We sell beginners' camera drones from our own web shop, and we need a folding camera quadcopter that customers can fly straight from the parcel. Most of our returns come from parcel damage, wrongly fitted batteries and blades put on the wrong rotor.

1. Volume is 200,000 a year. The aircraft with one battery should cost us no more than 35 dollars, without its remote control.
2. Folded, with nothing taken off, it fits in 155 x 100 x 70 mm. It folds and opens by hand and stays open in flight.
3. Flying mass is at most 200 g.
4. It hovers for 18 minutes in still air on one charge.
5. On a half-charged battery, full lift is at least 1.6 times its weight.
6. It sends live 720p video to a phone. From the ground, the pilot can aim the camera anywhere from level to straight down, end to end within 1.5 seconds.
7. It holds its place indoors, without satellite signals.
8. It runs on a single 3.7 V lithium cell, which our shipping approval covers. The customer changes the battery without tools, cannot insert it upside down, and charges it from any 5 V USB-C supply.
9. The power button on the aircraft cuts the supply to the rotors even if the software has hung.
10. A customer can replace a damaged blade with a small cross-head screwdriver and can see which blade belongs on which rotor.
11. Packed in its carton, it survives a 1 m drop on any face.
12. It is for dry weather, from 0 to 40 °C.

**Design reasoning**

**Eighteen minutes from one cell**

Hover time and folded size pull against each other, so I start with the rotors. I budget 160 g and size the hover for a little more: 0.43 N per rotor, 1.72 N in all, which carries 175 g.

At a given thrust, the ideal hover power is inversely proportional to rotor diameter. With 125 mm rotors I estimate 22 W at the motors. Rotors of 90 mm would fold away more easily, but would need 125/90 = 1.4 times as much, about 31 W. I take the large ones.

A 30 x 55 x 10 mm pouch cell of 1,800 mAh holds 1.8 x 3.7 = 6.7 Wh and weighs 34 g. That is 18 minutes at 22 W, before the video and control boards take their share. I return to that in the check.

Brushed motors would be cheaper, but their brushes wear and would bring aircraft back to us. I choose bought 1403 brushless outrunners that drive the rotors directly. At full throttle on a half-charged cell I estimate 8,700 rpm, 0.77 N and 6.8 mN·m each. The controller must cap the motors there, which isn't in the model yet. Without the cap a fresh cell would give 9,300 rpm, which raises these by (9.3/8.7)² to 0.88 N and 7.8 mN·m. The arms must hold the higher figures all the same.

**Four long arms beside a short body**

The front motors sit 78.5 mm from their hinges and the rear ones 72 mm, while the hinges on each side are only 62 mm apart. Folded, the arms must overlap. Side by side at one level, their beams alone would take 20 of the 30 mm or so that the width limit leaves on each flank, and the rotors and blades would still need room beside each other. I stack them instead: the front arms swing back at shoulder height and the rear arms swing forward beneath them. The top of a folded rear rotor stands at 36.8 mm and the shoulder's floor begins at 39.3 mm, which leaves 2.5 mm. The price is a fixed order: blades back first, then rear arms, then front arms.

The beams are offset from their hinges, so that a folded arm lies along the flank instead of cutting into it.

Each arm turns on moulded posts, 3.9 mm thick, that meet inside its eye: one from the lower body, one from the upper shell. A 1.7 x 10 mm screw from below joins them. Metal pins and rolling bearings would add cost to a joint that is only moved by hand. Thrust bends the eye with 0.88 N x 78.5 mm = 69 N·mm. A plain 7.5 mm eye gives little length to resist this, so a hub rises above it and makes the bearing 9.2 mm long. The force at each end is then about 7.5 N in flight, and about 30 N in the firm landing that I allow for below.

The arm must not fold under the motor's reaction. A moulded click finger would cost nothing extra, but plastic relaxes under a lasting load. I use a 0.25 mm leaf of 301 stainless spring steel, whose bump presses on the ramp of a notch in the eye. The notch lies 4° beyond the stop, so the spring keeps pushing the arm home and takes up play. I estimate at least 27 mN·m of hold against 7.8, and release at about 60 mN·m, which is easy by hand at the end of an arm.

**Landing**

The aircraft stands on two long front legs and two pads under the body; the rear feet hang 5.6 mm clear of the floor. I take a firm landing as twice the weight on one front leg, 3.5 N. The front arms therefore have walls about 2 mm thick near the neck instead of 1 mm. Each leg is one piece with the lid of its arm's wire channel, and three of the motor's screws clamp it to the motor cup.

**Blades that give way**

Fixed blades would stick out of the folded shape and take the full force of a strike. Each rotor has two blades that swing on shoulder screws. Spin opens them, and they lie back along the arm for packing. They are glass-filled nylon for stiffness. Blade A and its arms carry one moulded pip, blade B and its arms two, and the cross-recessed screws are reached from above.

**Aiming the camera**

A stabilised gimbal with two or three axes would give smoother video, but the cost aim rules it out. I keep one tilt axis and a 2 g servo with plastic gears, riding inside the camera housing. About 8 g at no more than 14 mm needs 1.1 mN·m; the servo is rated at 10 and peaks at 20. At 90° a second, the full sweep takes one second. A second camera looks down through the belly and measures drift over the floor. Both feed one Wi-Fi video board.

**A battery that enters one way**

The pack slides in from the tail onto two blade contacts. Runners under it pass through keyways in the mouth; upside down, they and the raised latch strike the body. The latch hooks 0.9 mm behind the tail wall and should release at about 5 N. Foam 2 mm thick cushions both ends of the cell against drops, and 1.1 mm stays free above it for swelling. The case is flame-retardant ABS, welded shut.

The charger and protection sit in the pack, behind a USB-C socket in its flank, so spares charge on their own. The power button works a latch chip and main switch directly, with no program between, so the rotors lose their supply even if the controller hangs.

**Making 200,000**

At this volume moulds pay for themselves, and the shells, arms, covers and camera parts are ABS with walls mostly of 1.0 to 1.2 mm. I shape them to avoid moving slides in the moulds. The seam of the upper shell steps over the hinge pockets, and the camera housing splits on its tilt axis, so each half moulds half a bearing. Only the camera bracket and the battery lid need slides. The leaves are stamped and formed from strip, the blade screws are cold-headed, and the foam is die-cut.

**Wires, assembly and service**

Three phase wires run inside each arm and rise through the eye's roof, close to the hinge, to a plug on the flight board. They pass on the side to which the arm folds, so folding slackens them. The flight board stands on four silicone mounts that keep vibration from its gyroscope.

The lower body takes the camera, belly cover and rear arms first, then the battery plug, deck and flight board, then the front arms and grille. The upper shell closes everything with six screws from below. Blades and battery come last. Spare loops in the wires let the shell lift far enough to be unplugged.

**Check against the brief**

1. Cost: not costed, so the 35 dollars isn't shown; parts and assembly must be priced before moulds are ordered. The single tilt axis, plain hinges and mostly slide-free moulds serve it.
2. Folded size: met, about 138 x 89 x 61 mm over the blades against 155 x 100 x 70; to be checked again with the larger bay of point 4. Hold when open: to be tested; I estimate 27 against 7.8 mN·m.
3. Mass: about 177 g by estimate, over my budget but under 200, and about 192 g with the larger cell; to be weighed.
4. Hover time: missed by estimate. I reckon that the whole aircraft draws about 7 A, and 1.8 Ah / 7 A is 15 minutes. Eighteen would need 2.1 Ah and a larger bay. Before moulds are ordered, the cell must grow to about 2.5 Ah, because it and its bay add some 15 g and raise the draw to about 7.9 A: 2.5 Ah / 7.9 A is 19 minutes, still to be tested. That empties the cell with only a minute to spare, so draw and usable charge must be measured before its size is fixed. With the same energy for its volume, that cell is about 14 mm thick instead of 10, and the bay has no 4 mm to spare between the video board and the deck. A cell 21 mm longer would instead take the folded length to about 157 mm, over the limit. So the aircraft must grow in height, from 61 to about 65 mm folded, and how the shells, deck and flight board make that room has still to be worked out. Charging will then take over eight hours. The model still has the 1.8 Ah cell and its smaller bay.
5. Lift: 4 x 0.77 = 3.1 N against 1.74 N, or 1.8 times; with the larger cell it is against 1.88 N, just over 1.6 times; to be tested. Estimates can't vouch for 2%: if the measured thrust is short, the motors or blades must change.
6. Camera: 720p module, level to straight down in one second by the servo's rating; the video link is to be tested.
7. Holding place: to be tested.
8. Battery: met for the single cell, tool-free change and one-way entry; charging from every kind of USB-C supply is to be tested, and needs a 5.1 kΩ resistor from each CC pin to ground, which the model doesn't show.
9. Power cut: to be tested; the circuit puts no program between the button and the main switch.
10. Blades: met for the screwdriver, with one cross-recessed screw to a blade. Whether beginners notice pips 1.2 mm wide and 0.25 mm high, in the plastic's own colour, is to be tested; if not, they must be larger or coloured. The pips identify a blade but do not block a wrong one.
11. Carton drop: to be tested, once the carton and its padding are designed; neither is in the model.
12. Weather: dry use only, with no seals; the temperature range is to be tested.

Other weak spots remain. Charging is held to 0.3 A, so it takes six hours. Flying straight from the parcel therefore depends on how full the cell may be shipped, which I have still to ask you. At full throttle on a fresh cell, a motor's 2.8 A would rise to about 3.2 A, above the 3 A rating of the motor and its plug. The whole aircraft would then draw about 14 A, too close to the limit of a 15 A fuse, and if the fuse blows in flight, the aircraft falls. So the controller must cap the throttle at 2.8 A a motor, about 12 A in all, which still lifts just over 1.6 times the weight with the larger cell. The pack's fuse must go from the model's 15 A to 20 A. I load it to three quarters of its rating and take off 5% for 40 °C: 15 x 0.75 x 0.95 = 10.7 A is too little against 12, and 20 x 0.75 x 0.95 = 14 A is enough. It guards against a short, while the cap keeps the 15 A plugs within their rating. Before anyone flies it, the cap, the fuse and the motors need a heating test at full throttle and 40 °C. The camera tilts but does not cancel roll.

design.py (build123d, millimetres) builds the pieces and their assembly, and ends with product, the parts list, where each made piece names the folder of its shop programs. Its other words: bodies: what moves as one, the first standing still; joins: how the copies of a body hold; joints: a tree, each at 0 in the pose drawn; stops: copies that meet at the end of a range; cables: drawn only; order: each copy with the way it comes from, and how far; show: about six seconds of the product at work; bends: pressed aside as the other moves; limbs: a latch, tab or flap that bends as part of its piece; yearly: how many are made in a year; spec: the ratings, loads, sizes and flows of such a product; drives: what moves each axis; tools: tool points with their payload; balances: it walks, flies, swims or balances. Part 1 of 3:

FILE: design.py
"""Folding camera quadcopter: four brushless rotors on folding arms, a tilting nose camera and a slide-in battery."""

import math
from functools import cache

from build123d import *

# The nose points to -y and the aircraft's left side is +x. Body pieces are drawn where they sit, an arm about its hinge.

# Walls, draft and play of the mouldings
WALL = 1.2
THIN = 1.0  # arms, covers, ribs, battery case
DRAFT = 1.0
RIB_DRAFT = 0.8
PLAY = 0.2
LEAD_IN = 0.3
SLIP = 0.15  # play of a glued or located part, on its width
FAR = 150  # reach of cutting bodies

# Tapping screws and their holes
SCREW_D, SCREW_PILOT, SCREW_CLEAR, SCREW_SINK, SCREW_BOSS = 1.7, 1.35, 1.9, 3.5, 3.8
SMALL_D, SMALL_PILOT, SMALL_CLEAR, SMALL_SINK, SMALL_BOSS = 1.4, 1.1, 1.6, 2.9, 3.1

# Heights of the body
BELLY_Z = 7
RIM_Z = 17.4  # seam of the shells behind the shoulders
LEDGE_Z = 40.5  # seam of the shells under the nose and shoulders
STEP_Y = 3.5  # where the seam drops from the one to the other
TAIL_Y = 63

# Upper shell: y, half width at the ledge, height on the centre line, valley (x, z), crest (x, z), height of the corner
SHELL_ROWS = [
    (-68, 20.4, 52.8, 11.0, 51.6, 15.8, 54.6, 53.0),
    (-58, 24.3, 54.8, 12.4, 53.0, 18.2, 57.4, 55.4),
    (-48, 27.0, 56.3, 14.2, 54.0, 19.8, 58.8, 56.2),
    (-36, 28.8, 57.6, 16.2, 55.3, 21.2, 59.7, 56.6),
    (-24, 29.5, 58.2, 17.4, 56.0, 22.0, 60.0, 56.6),
    (-15, 29.5, 58.2, 17.4, 56.3, 22.0, 59.8, 56.4),
    (-9, 28.6, 57.8, 16.8, 56.4, 21.5, 59.1, 56.0),
    (-3.5, 25.4, 57.2, 15.6, 56.3, 19.6, 57.5, 54.9),
    (1.5, 21.6, 56.7, 14.2, 56.2, 17.4, 55.8, 52.8),
    (8, 20.0, 56.0, 13.5, 55.9, 16.4, 55.3, 51.6),
    (23, 19.9, 54.2, 13.5, 54.2, 16.4, 53.6, 49.6),
    (37, 19.9, 52.0, 13.5, 52.0, 16.4, 51.4, 47.6),
    (51, 19.8, 49.3, 13.3, 49.3, 16.2, 48.7, 45.2),
    (57, 19.2, 48.1, 12.5, 48.1, 15.5, 47.5, 44.2),
    (60.5, 17.6, 47.2, 11.0, 47.1, 14.0, 46.5, 43.4),
    (63.5, 14.6, 45.8, 8.5, 45.6, 11.2, 45.0, 42.4),
]
SHELL_SECTIONS = 40
NOSE_Y, NOSE_Z, NOSE_R, NOSE_LEAN = -65.4, 52.5, 42, 11  # the nose is cut off on a leaning cylinder
POCKET_Y, POCKET_WALL = -34.5, 1.4  # front edge of the front arms' pockets, and their walls

# Top panel with its bevelled border: half outlines (x, y) of the border's foot and top, and its fall
PANEL_FOOT = [(0, -17.3), (8.5, -14.8), (14, -8), (16, 1), (16.1, 14), (16.1, 30), (15.9, 46), (15.1, 55), (11, 59.6), (0, 60.8)]
PANEL_TOP = [(0, -8.6), (6.8, -6.8), (11.3, -2), (12.8, 5), (13, 15), (13, 30), (13, 45.5), (12.6, 53.6), (9.6, 57.9), (0, 59)]
PANEL_FALL = [1.8, 1.7, 1.6, 1.4, 1.4, 1.4, 1.4, 1.3, 1.2, 1.2]
PANEL_LINE, PANEL_CROWN = [(-22, 59.4), (-8, 59.3), (5, 58.4), (23, 56.2), (37, 54), (51, 51.3), (66, 48.1)], 130
FIN = [(36.5, 0.6, 54.4), (44.5, 1.2, 55), (58.5, 2, 51.9), (60.3, 1.8, 50.4)]  # y, half width, top

# Fan-shaped recess in the hood, its ribs (inner end, outer end) and the centre ridge
FAN = [(0, -38.4), (7, -36.4), (12.3, -29.5), (15, -19.5), (15.6, -9), (13.6, -1), (8, 3), (0, 4)]
FAN_LINE, FAN_CROWN = [(-42, 54.9), (-28, 56.2), (-17, 57), (-5, 57.3), (8, 57.3)], 90
FAN_RIBS = [((3.1, -20.5), (5.3, -38)), ((7.3, -18.8), (9.6, -32.4)), ((10.9, -16), (12.6, -25.6))]
RIDGE = [(-59.5, 0.8, 55), (-48, 1.05, 56.8), (-38, 1.25, 57.9), (-29, 1.4, 58.3), (-22.5, 1.3, 58.3), (-20.5, 0.8, 57.3)]  # y, half width, top

# Lugs that carry the rear hinges: plan (x, y, radius), roof at the edge and at the flank, underside
LUG = [(14, 35.4, 1), (30, 38, 2.5), (30, 49.6, 6), (22.5, 59.2, 3), (14, 59.2, 1)]
LUG_EDGE_Z, LUG_ROOT_Z, LUG_FOOT_Z, LUG_EDGE_R = 28.8, 31.2, 13.6, 1.8

# Lower body: z, half width, front, rear
TUB_ROWS = [(BELLY_Z, 14.6, -19, 57.5), (13.5, 18.5, -23, 61.8), (RIM_Z, 18.8, -25.2, TAIL_Y), (LEDGE_Z, 19.2, -32, TAIL_Y + 0.4)]
TUB_R, TUB_FLANKS = 5, (1, 1.1, 1.3, 1.45)  # corner radius; thickness of the flanks at each row, in walls
CHIN_PANEL = (15.6, 14, 37, 1)  # the sunken panel in the front, behind the camera: half width, from and to what height, depth
FLANK_RIBS, FLANK_BOSS_Y = (6.5, 21), 14.5  # two small ribs and a round one between them, low on each flank
PAD_X, PAD_Y, PAD_W, PAD_LONG, PAD_TIP = 13.8, 41.5, 2.2, 13, 8.5

# Arms. u runs along the beam from the hinge, v toward the side to which the arm folds, z up from the eye's underside.
# webs: ribs in the neck; clamped: the motor screws that also pass through the cover; ribs: those of the cover
EYE_R, EYE_H, HUB_R, POST_D = 5.3, 7.5, 3, 3.9
THRUST_Z, THRUST_D, POST_TOP, END_PLAY = 1.1, 5.6, 4.5, (0.04, 0.06)  # end play under and over the eye
HUB_TOP, HUB_WAIST = 10.3, 3.95  # the hub stands above the eye, and the motor's leads lie round it; its bore follows the draft of both posts
GUSSET_Y = (1.2, 2.4)  # the shell's gusset bears on the eye this far from the hinge's axis, clear of the leads
WEB_T, ARM_ROOF, NECK_ROOF, HUB_COLLAR = 1.4, 1.1, 1.7, (4.3, -76, -14)
LEAD_SLOT = (18, 60)  # the motor's leads rise through the eye's roof between these angles
LEAD_SLIT, PLUG_WINDOW = (52, 1.05), (-8.9, 2, 4.1)  # they are laid in through a slit (angle, width) in the eye, and their plug passes a window in the cup's floor
DOUBLER = (6.5, 23, 50, 1.05)  # a front arm lands on its leg, so its walls are doubled: from, full to, run out at, thickness
PIP_D, PIP_H, PIP_PITCH, PIP_INSET = 1.4, 0.25, 2.2, 8
DIMPLE_D, DIMPLE_DEEP, DIMPLE_INSET = 1.5, 0.3, 3.4  # in each arm's neck
CUP_R, CUP_BORE, CUP_BLEND, CUP_CHAMFER = 10.4, 9.35, 4, 0.35
ARMS = {
    "front": dict(hinge=(24.2, -17.2, LEDGE_Z + PLAY), hand=1, heading=-24.1, fold=113.7, length=78.4, offset=4.1, width=10.8, flare=7.5, heel=8, neck=17, top=9.9, cup=8.7, seat=3.6,
                  sole=[(14, 0), (15, -0.1), (95, -2.9)], foot=(2.5, -4.2, 8.8, 9.4), toe=(3, -4.9, 6, 6.4), drop=40.7,
                  webs=[[(1.9, -1.7), (8.6, -9.6)], [(7.4, -9.5), (9, -3)], [(2.6, -0.5), (9, -2.4), (16.5, -3.2)]],
                  clamped=(0, 1, 2), ribs=[(-1.95, -0.85, -6.4, 3.9), (-1.9, 8.6, -0.55, 0.55), (3.35, 4.45, 0, 1.8)]),
    "rear": dict(hinge=(24.2, 45, RIM_Z + PLAY), hand=-1, heading=27, fold=115.2, length=72, offset=2.2, width=9.2, flare=6, heel=3.5, neck=13.5, top=9, cup=8, seat=2.9,
                 sole=[(17.5, 0), (19, -2.7), (88, -1.7)], foot=(0, -5.8, 8.6, 6), toe=(0, -6.4, 5.2, 3.8), drop=12,
                 webs=[[(1.5, -2), (6.2, -7)], [(5.9, -7), (7.4, -1.5)], [(2.6, 0.1), (8, -0.8), (15, -0.8)]],
                 clamped=(0, 1), ribs=[(-1.9, 1.9, -8.85, -7.75), (-1.9, 1.9, -3.85, -2.75), (-0.55, 0.55, -3.3, 4.4), (-1.9, 1.9, 3.35, 4.45)]),
}
COVER_INSET, COVER_SCREW_INSETS, MOTOR_SINK = 2, (7, 11), 3.5
HEEL_R, FLARE_R, ARM_EDGE_R = 4, 7, 0.5
OPEN_STOP, STOP_PLAY = (6, 9.8), 0.02  # where the pocket's wall meets the heel of an open front arm

# Detents. A stainless leaf spring of 9 N/mm presses its bump on the ramp of a notch in the eye, and so holds the arm against its stop.
# With all play taken up it is bent 0.4 and gives 27 mN m, against a motor's reaction of 7 mN m. It lets go at about 0.06 N m, bent 1.05 and stressed to 720 MPa.
LEAF_X, LEAF_T, LEAF_H, LEAF_SPAN, LEAF_LONG, LEAF_PLAY = 17.85, 0.25, 7.7, 20, 21.8, 0.05
BUMP_R, BUMP_H, BUMP_FLANK, BUMP_LEAD_IN = 5 * LEAF_T, 2.15, 60, 1.3  # hard strip is bent round four thicknesses
NOTCH_FLOOR, NOTCH_W, NOTCH_RAMP, NOTCH_LEAD = 4.4, 1.4, 50, 4  # a notch lies NOTCH_LEAD degrees beyond the stop
SEAT_X, SEAT_END = (16.7, 18.9), 12.8  # the posts behind a leaf's ends also guide the battery

# Motor, a 1403 outrunner
BELL_D, BELL_H, BELL_SKIRT, BELL_TOP = 17.5, 11, 2.5, 1.6
MOTOR_BASE_D, MOTOR_BASE_H, MOTOR_PCD, MOTOR_THREAD, THREAD_PITCH = 14, 2, 11, 1.6, 0.35  # four M1.6 on an 11 circle
STATOR_D, STATOR_Z, STATOR_H, TUBE_D, TUBE_H = 14, 4.2, 3, 5.2, 8.4
BELL_THREAD = (0.5, 2.5)  # from and to what depth the holes for the blade screws are tapped
SHAFT_D, BEARING_D, BEARING_H = 1.5, 4, 2  # bearings 681XZZ
BEARING_ZS = (0.9, TUBE_H - BEARING_H)

# Blades: distance from the pivot, leading edge (y, z), trailing edge (y, z), thickness; z from the top of the boss
PIVOT_R, BOSS_D, BOSS_H, PIVOT_D, PIVOT_HEAD_D, PIVOT_HEAD_H, PIVOT_THREAD_L = 4.4, 5.8, 5.3, 2.2, 3.8, 0.9, 2.4
BLADE_ROWS = [
    (1.7, 1.7, -2.0, -1.7, -2.7, 1.5),
    (4.5, 3.0, -1.6, -3.2, -3.1, 1.45),
    (9, 5.4, -0.9, -6.0, -4.5, 1.35),
    (15, 6.6, -0.6, -8.2, -5.7, 1.25),
    (21, 6.6, -0.9, -9.2, -6.0, 1.2),
    (31, 6.0, -1.6, -9.1, -5.8, 1.1),
    (42, 4.9, -2.3, -7.7, -5.2, 1.05),
    (52, 3.3, -3.0, -5.3, -4.5, 1.0),
    (56.5, 2.3, -3.3, -3.9, -4.2, 0.95),
    (58, 0.9, -3.5, -2.6, -4.0, 0.95),
]
BLADE_EDGE, BLADE_CAMBER = 0.4, 0.045  # thickness of the trailing edge; camber as a share of the chord
BLADE_CHORD = (0, 0.02, 0.07, 0.17, 0.4, 0.7, 0.88, 1)  # places along the chord, from the round nose
BLADE_FULLNESS = (0, 0.55, 0.9, 1, 1, 1, 0.88, 0)  # the thickness there, as a share; it is kept up far aft so that the mould fills
BLADE_PIP_X = 6.4
BLADE_SWING = (-126, 127)  # from straight out until it meets the other blade
# Rotors as they stand: arm, side, turn seen from above, heading of the pivots, swing of each blade from it
ROTORS = {
    "front left": ("front", 1, -1, 48, (3, -3)),
    "front right": ("front", -1, 1, 130, (-1, 5)),
    "rear left": ("rear", 1, 1, 128, (4, 1)),
    "rear right": ("rear", -1, -1, 54, (-7, -4)),
}

# Camera, drawn about its tilt axis: half outlines (x, z) of the face, the seam and the back
TILT_AT = (0, -47.4, 23.2)
CAMERA_FACE = [(0, -7.3), (7.2, -7.2), (7.5, -3.5), (8.1, 2.6), (11.3, 10.4), (9.4, 12.8), (0, 12.1)]
CAMERA_SEAM = [(0, -8.5), (10.2, -8.4), (12.2, -4.4), (12.2, 2.6), (12.2, 10.8), (10, 13.2), (0, 13.2)]
CAMERA_BACK = [(0, -5.8), (8.6, -5.7), (11.8, -3.2), (11.8, 2.6), (11.8, 10.4), (9.8, 12.4), (0, 12.4)]
CAMERA_FRONT_Y, CAMERA_BACK_Y, BEZEL_Y, BEZEL_R, BEZEL_T = -10.5, 7, -14, 45, 1
MOCK_WINDOW = [(0.6, 5, 0.5), (7.1, 3.3, 0.5), (10.1, 10.2, 0.5), (8.9, 11.7, 0.5), (0.6, 11.1, 0.5)]
LENS_WINDOW = [(0, 4), (-7, 2.2, 0.6), (-6.2, -5.3, 0.6), (6.2, -5.3, 0.6), (7, 2.2, 0.6)]
LENS_Z, LENS_D = -0.9, 6.6
MODULE_W, MODULE_DEEP, MODULE_POCKET = 8, 4.6, 2.4  # the camera module and the ribs that keep it level
BEZEL_PEG = (3, 4.6, -7.2, -6.3)
CAP_D, CAP_X, CAP_CHAMFER, CHEEK_X, JOURNAL_D, JOURNAL_X = 12.4, 19.6, 0.9, (12.6, 14.9), 5, 9
BRACKET_T, BRACKET_Y, BRACKET_SCREWS = 1.9, (-39.6, -33), [(-8.5, -36.3), (8.5, -36.3)]
LEAD_HOLE, CAMERA_LEAD_HOLE = (-3.6, 3.6, -38.2, -34.6), (-3.2, 3.2, -4.5, -1.1)  # ways for the camera's leads
SERVO_X, SERVO_T, SERVO_Z, SERVO_TOWER_X, SPLINE_D, SPLINE_X = (-6, 6), 6.4, (-3.2, 10.6), 8.6, 2.6, 11.6
CAMERA_SCREWS = [(-8.6, 8.7), (8.6, 8.7)]

# Grille: depth of its ribs, lamp surround (x, z, radius), lamp, dummy sensor ring
GRILLE_DEEP = 2
GRILLE_EDGE = [(0, 40.55), (23.2, 40.55, 1.4), (22.5, 49.6, 9), (21.4, 53.7, 2.6), (17.8, 53.8, 6), (10.6, 51.2, 9), (0, 51.7)]
LAMP_TEETH = [(11.5, 49.2), (13.5, 49.8), (15.5, 50.4), (17.5, 51.4)]
LAMP_FRAME = [(9.6, 45.2, 0.8), (22, 45.2, 2.6), (21.6, 53, 2), (17, 53, 2), (9.6, 50.8, 0.6)]
LAMP_X, LAMP_Z, LAMP_Y, LAMP_D = 18.8, 49.7, -55, 3  # a T-1 light-emitting diode
RING_Z, RING_D = 49.4, 6
GRILLE_TAB_X, GRILLE_TAB_W = 13, 4

# Button
BUTTON_Y, BUTTON_D, BUTTON_FLANGE_D, BUTTON_TRAVEL, BUTTON_FLOAT = 23.2, 9.4, 11.6, 0.25, 0.35
BUTTON_RING = (3.2, 2.4, 0.25)  # the groove in its top: outer and inner radius, depth
BUTTON_BOARD_Z, BUTTON_BOARD, BUTTON_SCREW_X = 44.4, (25, 20), 9.6

# Battery and its bay
PACK_W, PACK_Y, PACK_Z, PACK_SEAM_Z = 32.8, (-9.5, 69), (14, 27.6), 21
PACK_R, PACK_TAB, DIRECTOR = (1.5, 2.5), (1.3, 1.6, 1.8), (0.6, 0.1, 0.35)  # front and rear corners; the lid's locating tabs; foot, crest and height of the energy director
CELL, CELL_Y, CELL_PAD_T = (30, 55, 10), 38.5, 0.5  # 1.1 stays free above the cell, for swelling
CUSHION, CUSHION_R, CUSHION_X = (8, 8, 2), 1, 9.8  # foam at both ends of the cell
BULKHEAD_Y = CELL_Y - CELL[1] / 2 - CUSHION[2] - THIN
PACK_BOARD, PACK_BOARD_Y, PACK_BOARD_Z = (30, 15), -0.8, 17.4
# The latch's tongue stands on the closed lid. Its hook takes 0.9 of the tail wall, and about 5 N on the pad frees it.
LATCH_W, LATCH_Y, LATCH_Z, LATCH_T, LATCH_SWING = 14, (46, 69), 29.8, (1.8, 1.4), 5  # underside at the root; thickness at root and tip
LATCH_ROOT, LATCH_SILL_Z, LATCH_HOOK, LATCH_PAD = 2, 31.75, 0.9, 2
LATCH_BAY = LATCH_W / 2 + 2 * THIN + 0.5  # half the way that deck and shell leave for it
RAIL_X = 13.2
RUNNER_X, RUNNER_Y, RUNNER_H = (11.3, 12.4), (-8, 54), 1.4  # runners guide the pack between the rails, and keep it out if it is upside down
GRIP_YS, GRIP_H = (64.2, 66), 0.5  # ribs for the fingers on the pack's flanks
PLUG, PLUG_NECK, PLUG_Z, PLUG_PITCH, PLUG_BLADE, PLUG_LEAD_IN = (11, 3, 6), 8.2, 21, 5, (0.6, 5.5, 3.4), 0.5
PACK_SOCKET, USB_Y, USB_MOUTH = (9.6, 8, 5.2), -0.8, (9.6, 3.8)  # the mouth passes a USB-C receptacle of 8.94 x 3.26
USB_SUNK, CHARGE_LAMP_Y = 0.2, USB_Y + 6.4  # a USB-C plug's shell has 0.45 to spare; the charge lamp shines through a window beside it
PACK_PEGS, PACK_PEG_HOLE = [(-13, PACK_BOARD_Y + y) for y in (-5.7, 5.7)], 1.5

# Deck and boards
BOARD_T, BOARD_R = 1, 1.5
DECK_Z, DECK_Y, DECK_W = 27.9, (-19.5, 57.6), 37.2
DECK_SCREWS = [(-13.6, -16), (13.6, -16)]
DECK_CLAMPS = (26, 56.2)  # ribs of the upper shell that hold the deck down; the rear pair also braces the tail, against which the front arms fold
FLIGHT_BOARD, FLIGHT_Y, FLIGHT_Z = (33, 62), 19, 34
MOUNTS = [(x, FLIGHT_Y + y) for x in (-12.5, 12.5) for y in (-27, 27)]
MOUNT_D, MOUNT_NECK, MOUNT_LIP, MOUNT_BORE = 6, 4.2, 1.2, 3
HATCH_W, HATCH_Y, HATCH_LAP = 22.6, (-8.2, 36.4), 1.2
HATCH_SCREWS = [(0, -11.4), (0, 39.4)]
VIDEO_BOARD, VIDEO_Y, VIDEO_Z = (20, 35), 17.6, 9.8
VIDEO_SCREWS = [(-7.4, 10.4), (7.4, 10.4)]
FLOW_Y, FLOW_W, FLOW_Z = -3.9, 6, 8
NOSE_SCREWS, NOSE_SEAT_Z = [(-22, -43), (22, -43)], 48

# Connectors of JST and Molex: pitch, width beyond the outer pins, depth, height; their places: x, y, turn, poles
SERIES = {"EH": (2.5, 5, 3.8, 6), "PicoBlade": (1.25, 3, 3.2, 4.2), "SH": (1, 3, 4.2, 2.9)}
MOTOR_SOCKETS = [(13.5, 8.5, 90), (-13.5, 8.5, 270), (13.5, 36.5, 90), (-13.5, 36.5, 270)]
SUPPLY_SOCKET, SUPPLY_AT, SUPPLY_PITCH, SUPPLY_TOP = (10.2, 5.2, 10.7), (0, -8.6), 5, 17.4  # an XT30 pair: the board's half, and the height of the mated pair
SIGNAL_SOCKETS = {"left lamp": (6.4, -3.1, 0, 2), "right lamp": (-6.4, -3.1, 0, 2), "button": (4.6, 1.2, 0, 2), "servo": (0, -3.1, 0, 3), "video": (-3.6, 1.2, 0, 4)}
LINK_PITCH, BUTTON_PITCH, PLUG_GRIP = 1.5, 2, 0.03
FLOW_SOCKET_AT, RIBBON_SOCKET_AT, RIBBON_SOCKET, RIBBON_END = (-6.2, 4), (5.8, 4), (7, 3.2, 1), (5.4, 0.2)  # the front camera's ribbon, 17 ways at 0.3, is 4 wide between its ends
ANTENNA_PAD, LINK_PADS, BUTTON_PADS, CELL_PADS, THERMISTOR_PADS = (0, 48), (-1.4, 9), (5, 16.5), [(3.5, 4.2), (-3.5, 4.2)], [(0, 5.5), (0, 3.9)]
WIFI_Y, WIFI_SOCKET = 26.4, (-4.9, 4.6, 2.4)  # middle of the Wi-Fi module, and its aerial socket from there
BOTH = (1, -1)
FORWARD = Plane.XZ  # x and z as its axes, looking toward the nose


# ---------------------------------------------------------------- drawing aids
def outline(corners, plane=Plane.XY):
    """A flat face through corners (x, y) or (x, y, radius), looking along the plane's normal."""
    points = [Vector(*c[:2]) for c in corners]
    ends = []
    for i, p in enumerate(points):
        radius = corners[i][2] if len(corners[i]) > 2 else 0
        a, b = (points[i - 1] - p).normalized(), (points[(i + 1) % len(points)] - p).normalized()
        half = math.acos(max(-1, a.dot(b))) / 2
        run = radius / math.tan(half)
        ends.append((p + a * run, p + (a + b).normalized() * (radius / math.sin(half) - radius), p + b * run) if radius else (p,))
    edges = []
    for here, after in zip(ends, ends[1:] + ends[:1]):
        edges += [Edge.make_three_point_arc(*here)] if len(here) > 1 else []
        edges.append(Edge.make_line(here[-1], after[0]))
    face = Face(Wire(edges))
    return plane * (face if face.normal_at().Z > 0 else -face)


def level(z):
    return Plane.XY.offset(z)


def upright(y):
    """The plane at y with x and z as its axes; it looks toward the nose."""
    return Plane.XZ.offset(-y)


def rect(x0, x1, y0, y1, radius=0):
    return [(x0, y0, radius), (x1, y0, radius), (x1, y1, radius), (x0, y1, radius)]


def flipped(corners, side):
    return [(side * c[0], *c[1:]) for c in corners]


def whole(half):
    """An outline from its right half, which starts and ends on the centre line."""
    return list(half) + flipped(half[-2:0:-1], -1)


def inset(corners, by):
    """The same outline, moved inward."""
    points = [Vector(*c[:2]) for c in corners]
    way = math.copysign(1, sum(a.cross(b).Z for a, b in zip(points, points[1:] + points[:1])))
    out = []
    for i, p in enumerate(points):
        a, b = ((q - r).normalized() for q, r in ((p, points[i - 1]), (points[(i + 1) % len(points)], p)))
        normal = Vector(-a.Y - b.Y, a.X + b.X) * (way / (1 + a.dot(b)))
        radius = corners[i][2] if len(corners[i]) > 2 else 0
        out.append((*tuple(p + normal * by)[:2], radius and max(radius - by * math.copysign(1, way * a.cross(b).Z), 0.3)))
    return out


def fence(line, thick):
    """The plan of a wall that stands to the right of a line of points."""
    points = [Vector(*p) for p in line]
    ways = [(b - a).normalized() for a, b in zip(points, points[1:])]
    behind = [p + Vector(a.Y + b.Y, -a.X - b.X) * (thick / (1 + a.dot(b))) for p, a, b in zip(points, ways[:1] + ways, ways + ways[-1:])]
    return [(p.X, p.Y) for p in points + behind[::-1]]


def stack(*layers, plane=Plane.XY):
    """A solid through outlines at heights: (z, corners), ..."""
    return Solid.make_loft([outline(corners, plane.offset(z)).outer_wire() for z, corners in layers], ruled=True)


def block(corners, z0, z1, draft=RIB_DRAFT, plane=Plane.XY):
    """A prism that has the outline at z0 and narrows toward z1."""
    if not draft:
        return Solid.extrude(outline(corners, plane.offset(z0)), plane.z_dir * (z1 - z0))
    return stack((z0, corners), (z1, inset(corners, abs(z1 - z0) * math.tan(math.radians(draft)))), plane=plane)


def pin(at, d, z0, z1, draft=RIB_DRAFT, plane=Plane.XY):
    """A round boss or core pin of diameter d at z0 that narrows toward z1."""
    foot = Plane(plane.from_local_coords((*at[:2], z0)), x_dir=plane.x_dir, z_dir=plane.z_dir * (z1 - z0))
    if not draft:
        return Solid.make_cylinder(d / 2, abs(z1 - z0), foot)
    return Solid.make_cone(d / 2, d / 2 - abs(z1 - z0) * math.tan(math.radians(draft)), abs(z1 - z0), foot)


def spigot(at, d, z0, z1, draft=RIB_DRAFT):
    """An upright pin with a lead-in at its tip."""
    tip, way = d / 2 - abs(z1 - z0) * math.tan(math.radians(draft)), math.copysign(LEAD_IN, z1 - z0)
    return Pos(*at[:2]) * Solid.revolve(outline([(0, z0), (d / 2, z0), (tip, z1 - way), (tip - LEAD_IN, z1), (0, z1)], Plane.XZ), 360, Axis.Z)


def across(profile, half=FAR):
    """A side profile (y, z) drawn across the body."""
    return block(profile, -half, half, 0, Plane.YZ)


def polar(radius, angle):
    return radius * math.cos(math.radians(angle)), radius * math.sin(math.radians(angle))


def between(rows, at):
    """The row at a place between the given ones, on curves that never overshoot them."""
    k = max(0, min(len(rows) - 2, sum(r[0] <= at for r in rows) - 1))
    h = rows[k + 1][0] - rows[k][0]
    t = (at - rows[k][0]) / h

    def slope(j, i):
        p, q = ((rows[m + 1][i] - rows[m][i]) / (rows[m + 1][0] - rows[m][0]) for m in (max(j - 1, 0), min(j, len(rows) - 2)))
        return 2 * p * q / (p + q) if p * q > 0 else 0

    return [(1 + 2 * t) * (1 - t) ** 2 * rows[k][i] + t * (1 - t) ** 2 * h * slope(k, i) + t * t * (3 - 2 * t) * rows[k + 1][i] + t * t * (t - 1) * h * slope(k + 1, i) for i in range(1, len(rows[0]))]


def loop(points):
    """A smooth closed curve through points."""
    return Wire([Edge.make_spline([Vector(*p) for p in points], periodic=True, parameters=list(range(len(points) + 1)))])


def oval(half, by, z0, z1):
    """An upright prism on a smooth outline, moved inward."""
    return Solid.extrude(Face(loop([(x, y, z0) for x, y, _ in inset(whole(half), by)])), (0, 0, z1 - z0))


def crown(line, radius, lower):
    """All that lies under a surface which follows line (y, z) and is arched across."""
    half = 22
    sag = half**2 / 2 / radius
    sections = []
    for k in range(9):
        y = line[0][0] + (line[-1][0] - line[0][0]) * k / 8
        z = between(line, y)[0] - lower
        arch = Edge.make_three_point_arc((-half, y, z - sag), (0, y, z), (half, y, z - sag))
        sections.append(Wire([arch, *Wire.make_polygon([(half, y, z - sag), (half, y, 30), (-half, y, 30), (-half, y, z - sag)], close=False).edges()]))
    return Solid.make_loft(sections)


def crown_z(line, radius, x, y):
    return between(line, y)[0] - x * x / 2 / radius


def rib(stations, ruled=False):
    """A rib with sloping flanks along y, through stations (x, y, half width, foot, top)."""
    return Solid.make_loft([Wire.make_polygon([(x - w, y, foot), (x + w, y, foot), (x + w * 0.55, y, top), (x - w * 0.55, y, top)]) for x, y, w, foot, top in stations], ruled=ruled)


# ---------------------------------------------------------------- upper shell
def shell_curve(y):
    """Points (x, z) of the outer section, from the centre line over valley and shoulder to the top of the skirt."""
    width, centre, valley_x, valley_z, crest_x, crest_z, corner_z = between(SHELL_ROWS, y)
    skirt = lambda z: (width + (LEDGE_Z - z) * math.tan(math.radians(DRAFT)), z)
    net = [(-valley_x / 2, centre), (0, centre), (valley_x / 2, centre), (valley_x, valley_z), (crest_x, crest_z), (width - 0.9, corner_z), skirt(corner_z - 4), skirt(corner_z - 7), skirt(corner_z - 10)]
    weights = lambda t: ((1 - t) ** 3, 3 * t**3 - 6 * t * t + 4, -3 * t**3 + 3 * t * t + 3 * t + 1, t**3)
    spots = [(k, t) for k in range(len(net) - 3) for t in (0, 0.5)] + [(len(net) - 4, 1)]
    return [Vector(*(sum(w * p[i] for w, p in zip(weights(t), net[k:])) / 6 for i in (0, 1))) for k, t in spots]


def shell_points(y, wall):
    """The same section, a wall's thickness further in."""
    here, ahead, behind = shell_curve(y), shell_curve(y - 1), shell_curve(y + 1)
    out = []
    for i, p in enumerate(here):
        along = (here[min(i + 1, len(here) - 1)] - here[i - 1]).normalized() if i else Vector(1, 0)
        inward = Vector(along.Y, -along.X)
        out.append(p + inward * wall * math.hypot(1, (behind[i] - ahead[i]).dot(inward) / 2))
    return out


def shell_width(y, z):
    return between(SHELL_ROWS, y)[0] + (LEDGE_Z - z) * math.tan(math.radians(DRAFT))


def shell_skin(wall):
    bottom, sections = RIM_Z - 2 - wall, []
    for k in range(SHELL_SECTIONS):
        y = SHELL_ROWS[0][0] + (SHELL_ROWS[-1][0] - SHELL_ROWS[0][0]) * k / (SHELL_SECTIONS - 1)
        half = [Vector(p.X, y, p.Y) for p in shell_points(y, wall)]
        points = [Vector(-p.X, y, p.Z) for p in half[:0:-1]] + half
        hem = Vector(half[-1].X + (half[-1].Z - bottom) * math.tan(math.radians(DRAFT)), y, bottom)
        down = (hem - half[-1]).normalized() * 1.5
        top = Edge.make_spline(points, [Vector(down.X, 0, -down.Z), down], parameters=list(range(len(points))), scale=False)
        sections.append(Wire([top, *Wire.make_polygon([half[-1], hem, Vector(-hem.X, y, bottom), points[0]], close=False).edges()]))
    return Solid.make_loft(sections)


def panel_form(wall):
    """The raised top panel: an arched top, a bevelled border and a low step down to the shell."""
    mean = lambda y: crown_z(PANEL_LINE, PANEL_CROWN, 9, 0) - 0.14 * y - wall
    rings = []
    for rise in (-5, 1):
        ring = []
        for foot, top, fall in zip(whole(PANEL_FOOT), whole(PANEL_TOP), PANEL_FALL + PANEL_FALL[-2:0:-1]):
            a = Vector(*top, crown_z(PANEL_LINE, PANEL_CROWN, *top) - wall)
            b = Vector(*foot, a.Z - fall)
            high, low = (p.Z - mean(p.Y) - rise for p in (a, b))
            ring.append(a + (b - a) * (high / (high - low)))
        rings.append(loop(ring))
    return Solid.make_loft(rings, ruled=True) & crown(PANEL_LINE, PANEL_CROWN, wall) & oval(PANEL_FOOT, 1.4 * wall, 40, 70)


def lug_form(side, wall):
    """The lug's roof sweeps up into the flank."""
    sides = Solid.extrude_taper(outline(inset(LUG, wall), level(RIM_Z - 3 - wall)), (0, 0, 22), DRAFT)
    slope = [(10, 10), (33, 10), (33, LUG_EDGE_Z - 1), (21, LUG_ROOT_Z, 7), (17.5, LUG_ROOT_Z + 3.6), (10, LUG_ROOT_Z + 3.6)]
    lug = (sides & block(inset(slope, wall), -FAR, FAR, 0, Plane.XZ) & block(rect(18.2 - wall, FAR, 0, FAR), 0, FAR, 0)).solid()
    lug = lug.fillet(LUG_EDGE_R - wall, [e for e in lug.edges() if e.bounding_box().min.Z > LUG_EDGE_Z - 3 and e.center().X > 18.3 and e.bounding_box().size.Z + e.bounding_box().size.X > 0.01])
    return lug if side > 0 else lug.mirror(Plane.YZ)


@cache
def shell_form(wall):
    """The upper shell as a solid; with a wall, the room inside it."""
    recess = oval(FAN, -wall, 45, 70) - crown(FAN_LINE, FAN_CROWN, wall)
    skin = shell_skin(wall) - recess - block(rect(-FAR, FAR, TAIL_Y - wall, FAR), RIM_Z, FAR, -DRAFT) - block(rect(-FAR, FAR, TAIL_Y - wall, FAR), RIM_Z, 0, DRAFT)
    return skin.fuse(panel_form(wall), *(lug_form(side, wall) for side in BOTH))


def nose_drum(deep):
    """The cylinder on which the nose ends, or one that lies deep behind it."""
    axis = Plane((0, NOSE_Y + NOSE_R, NOSE_Z), x_dir=(0, 1, 0), z_dir=(0, -math.sin(math.radians(NOSE_LEAN)), math.cos(math.radians(NOSE_LEAN))))
    return Solid.make_cylinder(NOSE_R - deep, 80, axis.offset(-55))


def nose_y(x, z, deep=0):
    lean = math.radians(NOSE_LEAN)
    return NOSE_Y + NOSE_R - math.sqrt((NOSE_R - deep) ** 2 - x * x) / math.cos(lean) + (NOSE_Z - z) * math.tan(lean)


def ahead_of_nose(deep=0):
    return block(rect(-36, 36, -FAR, -45), 5, 70, 0) - nose_drum(deep)


def pocket_top(kind):
    return ARMS[kind]["hinge"][2] + EYE_H + 0.3


def rear_sweep(side):
    """The plan through which a rear arm swings: the end of the lug's wall stops the open arm."""
    a = ARMS["rear"]
    front, back = -a["offset"] - a["width"] / 2 - STOP_PLAY, -a["offset"] + a["width"] / 2 + WALL
    spots = [(0, front, 0), (20, front, 0), (20, 0, a["fold"] / 2), (20, back, a["fold"]), (4, back, a["fold"]), (0, 0, 0)]
    return [arm_point("rear", side, *spot) for spot in spots]


def shell_openings(more=0):
    """What is cut from the shell's hem: the seam, the front and rear pockets and the battery's mouth."""
    top = pocket_top("front") + more
    seam = [(-FAR, 0), (-FAR, LEDGE_Z + more), (POCKET_Y - more, LEDGE_Z + more), (POCKET_Y + 0.3 - more, top), (STEP_Y - 0.5 + more, top), (STEP_Y + 0.5 + more, RIM_Z + more), (FAR, RIM_Z + more), (FAR, 0)]
    rear = [block(inset(rear_sweep(side), -more), RIM_Z - 1, pocket_top("rear") + more) for side in BOTH]
    mouth = block(rect(-PACK_W / 2 - 0.45 - more, PACK_W / 2 + 0.45 + more, TAIL_Y - 8, FAR), RIM_Z - 1, DECK_Z + more, DRAFT)
    latch = block(rect(-LATCH_BAY - more, LATCH_BAY + more, TAIL_Y - 8, FAR), RIM_Z - 1, LATCH_SILL_Z + more, 0.5)
    return [across(seam), *rear, mouth, latch]


def hinges():
    return [(kind, side, (side * a["hinge"][0], *a["hinge"][1:])) for kind, a in ARMS.items() for side in BOTH]


def button_screws():
    return [(side * BUTTON_SCREW_X, BUTTON_Y) for side in BOTH]


def button_seat_z():
    return crown_z(PANEL_LINE, PANEL_CROWN, 0, BUTTON_Y + BUTTON_FLANGE_D / 2) - WALL - 0.6


def make_upper_shell():
    with BuildPart() as shell:
        add(shell_form(0))

        # Centre ridge, fan ribs and tail fin
        floor = lambda x, y: crown_z(FAN_LINE, FAN_CROWN, x, y)
        hood = lambda y: floor(0, y) if y > FAN[0][1] - 1 else between(SHELL_ROWS, y)[1]
        trim = [rib([(0, y, w + 0.2, hood(y) - 0.7, top) for y, w, top in RIDGE], ruled=True)]
        trim.append(rib([(0, y, w + 0.2, crown_z(PANEL_LINE, PANEL_CROWN, 0, y) - 1.05, top) for y, w, top in FIN], ruled=True))
        for side in BOTH:
            trim += [rib([(side * x, y, w, floor(x, y) - 0.5, floor(x, y) + h) for (x, y), w, h in zip(ends, (0.6, 0.8), (0.35, 1.05))]) for ends in FAN_RIBS]
        add(trim)
        add(shell_form(WALL), mode=Mode.SUBTRACT)
        add([ahead_of_nose(), *shell_openings()], mode=Mode.SUBTRACT)

        # Bosses for the hinges, the nose screws, the button and its board
        bosses = [pin(at, THRUST_D, at[2] + HUB_TOP + END_PLAY[1], 60, -RIB_DRAFT) for _, _, at in hinges()]
        bosses += [pin(at, SCREW_BOSS, NOSE_SEAT_Z, 60, -RIB_DRAFT) for at in NOSE_SCREWS]
        bosses += [pin(at, SMALL_BOSS, BUTTON_BOARD_Z + BOARD_T, 60, -RIB_DRAFT) for at in button_screws()]
        bosses.append(pin((0, BUTTON_Y), BUTTON_FLANGE_D + 0.2, button_seat_z(), 60, -RIB_DRAFT))
        bosses += [stack(*((z, flipped(rect(x, 22, y - t, y + t), side)) for z, x, t in ((DECK_Z + WALL, 17.2, 0.55), (60, inner, 0.8)))) for side in BOTH for y, inner in zip(DECK_CLAMPS, (16.9, 3))]
        for kind, side, (x, y, z) in hinges():  # gussets, which also keep the eye from rocking and the detent leaf down
            way = -ARMS[kind]["hand"]
            plans = flipped(rect(17.6, 32, y + way * GUSSET_Y[0], y + way * GUSSET_Y[1]), side), rect(x - WALL / 2, x + WALL / 2, y + way, y + way * 8)
            hub_room = pin((x, y), 2 * (HUB_R + PLAY + 0.1), z + EYE_H - 1, z + HUB_TOP + END_PLAY[1])
            bosses += [block(plan, z + EYE_H + END_PLAY[1], 60, -0.5) - hub_room for plan in plans]
        add(shell_form(WALL / 2).intersect(Compound(bosses)).solids())
        add([spigot(at, POST_D, at[2] + HUB_TOP + 0.5, at[2] + POST_TOP, 0.5) for _, _, at in hinges()])
        holes = [pin(at, SCREW_PILOT + 0.05, at[2] + POST_TOP, at[2] + (15.8 if kind == "front" else 11.4)) for kind, _, at in hinges()]
        holes += [pin(at, SCREW_PILOT + 0.05, NOSE_SEAT_Z, NOSE_SEAT_Z + 6) for at in NOSE_SCREWS]
        holes += [pin(at, SMALL_PILOT, BUTTON_BOARD_Z, BUTTON_BOARD_Z + 5, 0) for at in button_screws()]
        add([*holes, pin((0, BUTTON_Y), BUTTON_D + 2 * PLAY, 45, 65, 0)], mode=Mode.SUBTRACT)
    return shell.part


# ---------------------------------------------------------------- lower body
def arm_point(kind, side, u, v, swing=0):
    """Where a point of an arm lies in the body's plan, with the arm folded by swing."""
    a = ARMS[kind]
    p = Vector(u, v).rotate(Axis.Z, swing)
    p = Vector(p.X, p.Y * a["hand"]).rotate(Axis.Z, a["heading"])
    return side * (a["hinge"][0] + p.X), a["hinge"][1] + p.Y


def tub_form(wall):
    rows = [(z, rect(wall * k - half, half - wall * k, front + wall * 1.1, rear - wall, TUB_R - wall)) for (z, half, front, rear), k in zip(TUB_ROWS, TUB_FLANKS)]
    if wall:
        rows = [(BELLY_Z + wall, inset(rows[0][1], -0.45 * wall)), (rows[1][0] + 0.3 * wall, rows[1][1]), rows[2], (LEDGE_Z + 1, rows[3][1])]
    return stack(*rows)


def chin_panel(wall):
    """The sunken panel, which runs out downward; with a wall, its backing."""
    half, foot, head, deep = CHIN_PANEL
    (z0, _, y0, _), (z1, _, y1, _), (z2, _, y2, _) = TUB_ROWS[1:]
    low, high = y0 + (y1 - y0) * (foot - z0) / (z1 - z0), y1 + (y2 - y1) * (head - z1) / (z2 - z1)
    profile = [(-40, foot), (low + 1.1 * wall, foot), (y1 + deep + 1.1 * wall, z1), (high + deep + 1.1 * wall, head + wall), (-40, head + wall)]
    return across(profile) & block(rect(-half - wall, half + wall, -45, 0), foot - 1, head + 3, RIB_DRAFT)


def ledge_wire(z, by):
    """The plan of the floor under the nose and the shoulders."""
    corner = next(y / 10 for y in range(-700, -400) if y / 10 > nose_y(shell_width(y / 10, LEDGE_Z), LEDGE_Z))
    flank = [(shell_width(y, LEDGE_Z) - by, y) for y in (corner + by, -48, -36, -24, -15)] + [(27.3 - by, -9.5), (23.6 - by, -4), (18.4, 0.5 - by)]
    right, left = ([Vector(side * x, y, z) for x, y in flank] for side in BOTH)
    nose = Edge.make_three_point_arc(left[0], (0, nose_y(0, LEDGE_Z) + by, z), right[0])
    return Wire([nose, Edge.make_spline(right), Edge.make_line(right[-1], left[-1]), Edge.make_spline(left[::-1])])


def rim_corners(by):
    """The plan of the flange on which the shell's skirt stands."""
    half = shell_width(23, RIM_Z) - by
    return [(-half, STEP_Y + 0.6), (half, STEP_Y + 0.6), (half, TAIL_Y + 0.1 - by / 2, 8 - by), (-half, TAIL_Y + 0.1 - by / 2, 8 - by)]


def tub_openings(more=0):
    """What is cut from the top of the tub: all behind the step, and the battery's mouth."""
    behind = across([(STEP_Y - 0.7 - more, FAR), (STEP_Y - 0.7 - more, LEDGE_Z + 9), (STEP_Y + 0.3 - more, RIM_Z - more), (FAR, RIM_Z - more), (FAR, FAR)])
    mouth = block(rect(-PACK_W / 2 - 0.3 - more, PACK_W / 2 + 0.3 + more, TAIL_Y - 9, FAR), PACK_Z[0] - more, RIM_Z + 1, -DRAFT)
    keyway = rect(RUNNER_X[0] - PLAY - more, RUNNER_X[1] + PLAY + more, TAIL_Y - 7, FAR)
    return [behind, mouth, *(block(flipped(keyway, side), PACK_Z[0] - RUNNER_H - PLAY - more, PACK_Z[0] + 1, -DRAFT) for side in BOTH)]


def lug_well(side, more=0):
    return block(flipped(inset([(18.8 - WALL, LUG[0][1] + 0.8), *LUG[1:4], (18.8 - WALL, LUG[-1][1])], WALL + 0.5 - more), side), LUG_FOOT_Z + WALL - more, RIM_Z + 1, -8)


def leaf_room(kind, side):
    """The gap in the wall that a detent leaf spans, and the seats of its ends."""
    _, y, z = ARMS[kind]["hinge"]
    plans = rect(15, SEAT_X[1] + 0.15, y - LEAF_SPAN / 2, y + LEAF_SPAN / 2), rect(LEAF_X, SEAT_X[1] + 0.25, y - LEAF_LONG / 2 - LEAF_PLAY, y + LEAF_LONG / 2 + LEAF_PLAY)
    return [block(flipped(plan, side), z - PLAY, z + 12, -0.5) for plan in plans]


def hinge_fittings(kind, side):
    """The pivot post of one hinge, the ring on which the eye's rim runs, and the two posts of its detent leaf."""
    a = ARMS[kind]
    at, z = (side * a["hinge"][0], a["hinge"][1]), a["hinge"][2]
    floor = z - PLAY - 0.3 if kind == "front" else LUG_FOOT_Z + WALL - 0.3
    top, room = z + EYE_H if kind == "front" else DECK_Z, tub_form(WALL / 2) + block(rect(-FAR, FAR, -FAR, FAR), z - 2 * PLAY, FAR, 0)
    plans = [rect(*SEAT_X, *sorted((at[1] + way * (LEAF_SPAN / 2 - 0.4), at[1] + way * SEAT_END))) for way in BOTH]
    posts = [block(flipped(plan, side), PACK_Z[0] - 2, top, 0.5) & room for plan in plans]
    ring = pin(at, 2 * EYE_R - 0.4, z - END_PLAY[0], floor, -RIB_DRAFT) - pin(at, 2 * (EYE_R - WALL - 0.2), z, floor - 1)
    return [pin(at, THRUST_D, floor, z + THRUST_Z), spigot(at, POST_D, z, z + POST_TOP, 0.5), ring, *posts]


def pocket_wall():
    """The plan of the left front pocket's wall, which stops the open arm."""
    x, touch = TUB_ROWS[2][1], heel_angle("front")
    along = [arm_point("front", 1, *tuple(Vector(*polar(EYE_R + STOP_PLAY, touch)) + polar(s, touch + 90))[:2]) for s in OPEN_STOP]
    return fence([(x + 0.1, STEP_Y - 0.9), (x + 0.1, along[0][1]), *along, (27.1, POCKET_Y - 1)], POCKET_WALL)


def grille_tab(side, more=0):
    x0, x1 = GRILLE_TAB_X - GRILLE_TAB_W / 2 - more, GRILLE_TAB_X + GRILLE_TAB_W / 2 + more
    y = nose_y(GRILLE_TAB_X, LEDGE_Z, GRILLE_DEEP + THIN / 2)
    return flipped(rect(x0, x1, y - 0.3 - more, y + 1.3 + more), side)

def make_lower_body():
    with BuildPart() as body:
        add(tub_form(0))
        add(Solid.make_loft([ledge_wire(LEDGE_Z - WALL, 0.35), ledge_wire(LEDGE_Z - 0.9, 0.05), ledge_wire(LEDGE_Z, 0)], ruled=True))
        add(stack((RIM_Z - 3, rim_corners(1.9)), (RIM_Z - 0.8, rim_corners(0.05)), (RIM_Z, rim_corners(0))))
        for side in BOTH:
            add(stack(*((z, flipped(inset(LUG, by), side)) for z, by in ((LUG_FOOT_Z, 1.4), (LUG_FOOT_Z + 1.4, 0.2), (RIM_Z, 0.05)))))
            add(stack(*((z, rect(side * PAD_X - w / 2, side * PAD_X + w / 2, PAD_Y - long / 2, PAD_Y + long / 2, 0.5)) for z, w, long in ((0, PAD_W - 0.8, PAD_TIP), (BELLY_Z + 0.3, PAD_W, PAD_LONG)))))
            add([pin((side * TUB_ROWS[0][1], y), d, TUB_ROWS[1][0] - 1, BELLY_Z + 0.4, 2) for y, d in (*((y, 1.8) for y in FLANK_RIBS), (FLANK_BOSS_Y, 3.6))])
        add([tub_form(WALL) - chin_panel(WALL), chin_panel(0), *tub_openings(), *(lug_well(side) for side in BOTH)], mode=Mode.SUBTRACT)

        # Walls of the battery bay and of the front pockets, rails, and the plug's bulkhead with its struts
        outer = TUB_ROWS[2][1]
        for side in BOTH:
            add(block(flipped(rect(outer - 1.4, outer, STEP_Y - 1.5, ARMS["rear"]["hinge"][1]), side), RIM_Z - 0.01, DECK_Z))
            add(block(flipped(pocket_wall(), side), LEDGE_Z - 0.01, pocket_top("front") - 0.3))
            add(block(flipped(rect(RAIL_X - 0.7, RAIL_X + 0.7, PACK_Y[0], 55), side), BELLY_Z + 0.6, PACK_Z[0]))
            add(block(flipped(rect(PLUG_NECK / 2, PLUG[0] / 2 + 1.6, PACK_Y[0] - PLUG[1] - 1.6, PACK_Y[0] + 0.1), side), BELLY_Z + 0.6, DECK_Z, 0.6))
            add(block(flipped(rect(PLUG[0] / 2 - 0.2, PLUG[0] / 2 + 1.4, -30, PACK_Y[0] - PLUG[1] - 1), side), BELLY_Z + 0.6, PLUG_Z + PLUG[2] / 2, 0.6) & tub_form(WALL / 2))
        add(block(rect(-PLUG[0] / 2, PLUG[0] / 2, PACK_Y[0] - PLUG[1] + 0.1, PACK_Y[0] - PLUG[1] + 1.75), BELLY_Z + 0.6, PLUG_Z - PLUG[2] / 2))
        add([pin(at, 2 * SCREW_D, DECK_Z, BELLY_Z + 0.5, -RIB_DRAFT) & tub_form(WALL / 2) for at in DECK_SCREWS])
        add([pin(at, SCREW_BOSS, PACK_Z[0] - 0.6, BELLY_Z + 0.6, -RIB_DRAFT) for at in HATCH_SCREWS])
        add([pin(at, THRUST_D + 0.2, LEDGE_Z - 0.3, NOSE_SEAT_Z) for at in NOSE_SCREWS])
        for kind, side, _ in hinges():
            add(hinge_fittings(kind, side))
        add(body_holes_above() + body_holes_below(), mode=Mode.SUBTRACT)
    return body.part


def body_holes_above():
    """Holes that the mould's core forms."""
    seat = block(rect(-PLUG[0] / 2 - 0.1, PLUG[0] / 2 + 0.1, PACK_Y[0] - PLUG[1] - 0.1, PACK_Y[0] - 1.1), PLUG_Z - PLUG[2] / 2, DECK_Z + 1, -0.6)
    return [seat, *(pin(at, SCREW_PILOT, DECK_Z - 5, DECK_Z + 1, 0) for at in DECK_SCREWS), *(gap for kind, side, _ in hinges() for gap in leaf_room(kind, side))]


def body_holes_below():
    """Holes that the mould's cavity forms."""
    holes = [block(rect(-HATCH_W / 2, HATCH_W / 2, *HATCH_Y, 2), 0, BELLY_Z + WALL + 0.3, 0)]
    holes += [pin(at, SCREW_PILOT, 0, PACK_Z[0] - 1.6, 0) for at in HATCH_SCREWS]
    for _, _, at in hinges():
        holes += [pin(at, SCREW_SINK, at[2] + 0.1, at[2] - 6, -RIB_DRAFT), pin(at, SCREW_CLEAR - 0.1, at[2] - 1, at[2] + POST_TOP, -RIB_DRAFT)]
    for at in NOSE_SCREWS:
        holes += [pin(at, SCREW_SINK, NOSE_SEAT_Z - WALL, LEDGE_Z - 3, -RIB_DRAFT), pin(at, SCREW_CLEAR, LEDGE_Z - 1, NOSE_SEAT_Z, 0)]
    holes += [pin(at, SCREW_CLEAR, LEDGE_Z - 3, LEDGE_Z, 0) for at in BRACKET_SCREWS]
    holes.append(block(rect(*LEAD_HOLE, 1.5), LEDGE_Z - 3, LEDGE_Z, 0))
    return holes + [block(grille_tab(side, 0.15), LEDGE_Z - 3, LEDGE_Z, 0) for side in BOTH]


# ---------------------------------------------------------------- arms
def heel_angle(kind):
    """Where the straight flank of the heel touches the eye."""
    a = ARMS[kind]
    knee = Vector(a["heel"], -a["offset"] - a["width"] / 2)
    return math.degrees(math.atan2(knee.Y, knee.X) - math.acos(EYE_R / knee.length))


def arm_plan(kind, wall):
    """The outline of eye, neck, beam and motor cup; with a wall, that of the channel inside."""
    a = ARMS[kind]
    front, back, cup = -a["offset"] - a["width"] / 2 + wall, -a["offset"] + a["width"] / 2 - wall, Vector(a["length"], -a["offset"])
    eye, blend, radius, half = EYE_R - wall, CUP_BLEND + wall, CUP_R - wall, a["width"] / 2 - wall
    run = math.sqrt((radius + blend) ** 2 - (half + blend) ** 2)
    centres = [cup + Vector(-run, s * (half + blend)) for s in (-1, 1)]
    starts, meets = [cup + Vector(-run, s * half) for s in (-1, 1)], [cup + (c - cup).normalized() * radius for c in centres]
    middles = [c + (s + m - c * 2).normalized() * blend for c, s, m in zip(centres, starts, meets)]
    knee = Vector(a["flare"], back + wall)
    tangent = math.degrees(math.atan2(knee.Y, knee.X) + math.acos(EYE_R / knee.length))
    shoulder = Vector(*polar(eye, tangent))
    flare_at = knee + (FLARE_R * math.tan(math.radians(90 - tangent) / 2), FLARE_R)
    flare = [flare_at - polar(FLARE_R + wall, angle) for angle in (90, 45 + tangent / 2, tangent)]
    touch = heel_angle(kind)
    heel_at = Vector(a["heel"] + HEEL_R * math.tan(math.radians(-90 - touch) / 2), front - wall + HEEL_R)
    heel, heel_from = [heel_at + polar(HEEL_R - wall, angle) for angle in (touch, touch / 2 - 45, -90)], Vector(*polar(eye, touch))
    arc, line = Edge.make_three_point_arc, Edge.make_line
    return Wire([
        line(heel_from, heel[0]), arc(*heel), line(heel[2], starts[0]), arc(starts[0], middles[0], meets[0]),
        arc(meets[0], cup + Vector(radius, 0), meets[1]), arc(meets[1], middles[1], starts[1]), line(starts[1], flare[0]), arc(*flare), line(flare[2], shoulder), arc(shoulder, polar(eye, 130), heel_from),
    ])


def arm_prism(kind, wall, draft=RIB_DRAFT):
    """The arm's plan drawn up with its draft; it has its true size at z = 0."""
    lean = math.tan(math.radians(draft))
    return Solid.make_loft([Pos(0, 0, z) * arm_plan(kind, wall + z * lean) for z in (-4, 12)], ruled=True)


def lengthwise(profile):
    return block(profile, -30, 30, 0, Plane.XZ)


def sole_z(kind, u):
    (u0, z0), (u1, z1) = ARMS[kind]["sole"][1:]
    return z0 + (z1 - z0) * (u - u0) / (u1 - u0)


def under_sole(kind, rise=0):
    line = [(-FAR, 0), *ARMS[kind]["sole"], (FAR, sole_z(kind, FAR))]
    return lengthwise([(u, z + rise) for u, z in line] + [(FAR, -60), (-FAR, -60)])


def arm_roof(kind, wall):
    """All that lies over the arm's top: neck, raised beam and the flat before the cup."""
    a = ARMS[kind]
    end = a["length"] - CUP_R - 1.2
    line = [(-FAR, EYE_H), (a["neck"] + wall / 2, EYE_H), (a["neck"] + 1.6 + wall / 2, a["top"]), (end - 1.6 - wall / 2, a["top"]), (end - wall / 2, EYE_H), (FAR, EYE_H)]
    return lengthwise([(u, z - wall) for u, z in line] + [(FAR, 30), (-FAR, 30)])


def motor_at(kind):
    return ARMS[kind]["length"], -ARMS[kind]["offset"]


def arm_room(kind, wall):
    """The channel that opens downward: it runs from the eye under the floor of the cup."""
    a = ARMS[kind]
    cup = pin(motor_at(kind), 2 * (CUP_BORE - 0.2 + wall), a["seat"] - WALL * wall / THIN, 20, -DRAFT)
    return arm_prism(kind, wall) - arm_roof(kind, wall * ARM_ROOF / THIN) - cup


def sector(r0, r1, start, end):
    ends = [[polar(r, angle) for angle in (start, (start + end) / 2, end)] for r in (r0, r1)]
    return Wire([Edge.make_three_point_arc(*ends[0]), Edge.make_line(ends[0][2], ends[1][2]), Edge.make_three_point_arc(*ends[1][::-1]), Edge.make_line(ends[1][0], ends[0][0])])


def lead_slot():
    return Solid.extrude(Face(Pos(0, 0, EYE_H - NECK_ROOF - 0.1) * sector(HUB_R + 0.1, EYE_R - THIN - 0.12, *LEAD_SLOT)), (0, 0, NECK_ROOF + 0.2))


def lead_slit():
    angle, wide = LEAD_SLIT
    return block(rect(HUB_R + 0.5, EYE_R + 1.5, -wide / 2, wide / 2), -0.1, EYE_H + 0.1, -0.5).rotate(Axis.Z, angle)


def doublers(kind, more=0):
    """The plans of the strips that thicken both walls of a front arm."""
    a, (start, full, end, thick) = ARMS[kind], DOUBLER
    inner, out = a["width"] / 2 - THIN, THIN / 2
    strips = [[(first, inner + out), (first + 2, inner - thick - more), (full, inner - thick - more), (end, inner - more), (end, inner + out)] for first in (start, start + 3)]
    return [[(u, way * v - a["offset"]) for u, v in strip] for way, strip in zip((-1, 1), strips)] if kind == "front" else []


def pips(x, y, z, turn):
    """The hand of a rotor: one pip if it turns anticlockwise, else two in a row along x."""
    return [pin((x + dx, y), PIP_D, z(x + dx) - 0.35, z(x + dx) + PIP_H, 15) for dx in ((0,) if turn > 0 else (-PIP_PITCH / 2, PIP_PITCH / 2))]


def notch_angles(kind):
    """Where the eye's two notches lie: the leaf's bump faces the one with the arm open, the other with it folded."""
    a = ARMS[kind]
    inboard = 180 - a["hand"] * a["heading"]
    return inboard + NOTCH_LEAD, inboard - a["fold"] - NOTCH_LEAD


def notch_plan():
    floor, half = NOTCH_FLOOR + 0.05, NOTCH_W / 2 - 0.03
    mouth = half + 2 / math.tan(math.radians(NOTCH_RAMP))
    return [(floor, -half), (floor + 2, -mouth), (floor + 2, mouth), (floor, half)]


def cover_from(kind):
    return ARMS[kind]["sole"][1][0] + COVER_INSET


def cover_screws(kind):
    a = ARMS[kind]
    return [(u, -a["offset"]) for u in (cover_from(kind) + COVER_SCREW_INSETS[0], a["length"] - CUP_R - COVER_SCREW_INSETS[1])]


def motor_screws(kind, clamped):
    """The motor's screws that also clamp the cover, or those that lie over the leg."""
    return [tuple(Vector(*motor_at(kind)) + Vector(*polar(MOTOR_PCD / 2, 45 + 90 * k)))[:2] for k in range(4) if (k in ARMS[kind]["clamped"]) == clamped]


def cover_seat_z(kind, u):
    """Where a cover's boss meets the arm's."""
    return sole_z(kind, u) + 2.3


def arm_holes(kind):
    a = ARMS[kind]
    u, v = motor_at(kind)
    floor = [pin(at, 1.8, -1, a["seat"], 0) for at in motor_screws(kind, True) + motor_screws(kind, False)]
    start, end, wide = PLUG_WINDOW
    floor.append(block(rect(u + start, u + end, v - wide / 2, v + wide / 2, 1), -1, a["seat"], 0))  # also clears the clip on the motor's shaft
    bore = [pin((0, 0), HUB_WAIST, POST_TOP, z, -0.5) for z in (-1, HUB_TOP + 1)]
    dimple = pin((a["neck"] - DIMPLE_INSET, v), DIMPLE_D, EYE_H + 0.1, EYE_H - DIMPLE_DEEP, 15)
    return [*bore, pin((0, 0), THRUST_D + 0.7, -1, THRUST_Z + END_PLAY[0]), lead_slot(), lead_slit(), dimple, *floor]


def arm_place(kind, side):
    """Turns a shape from the beam's own axes to the way it lies on its hinge."""
    a = ARMS[kind]

    def place(shape):
        shape = shape.mirror(Plane.XZ) if a["hand"] * side < 0 else shape
        return shape.transform_shape(Matrix()).rotate(Axis.Z, a["heading"] if side > 0 else 180 - a["heading"])

    return place
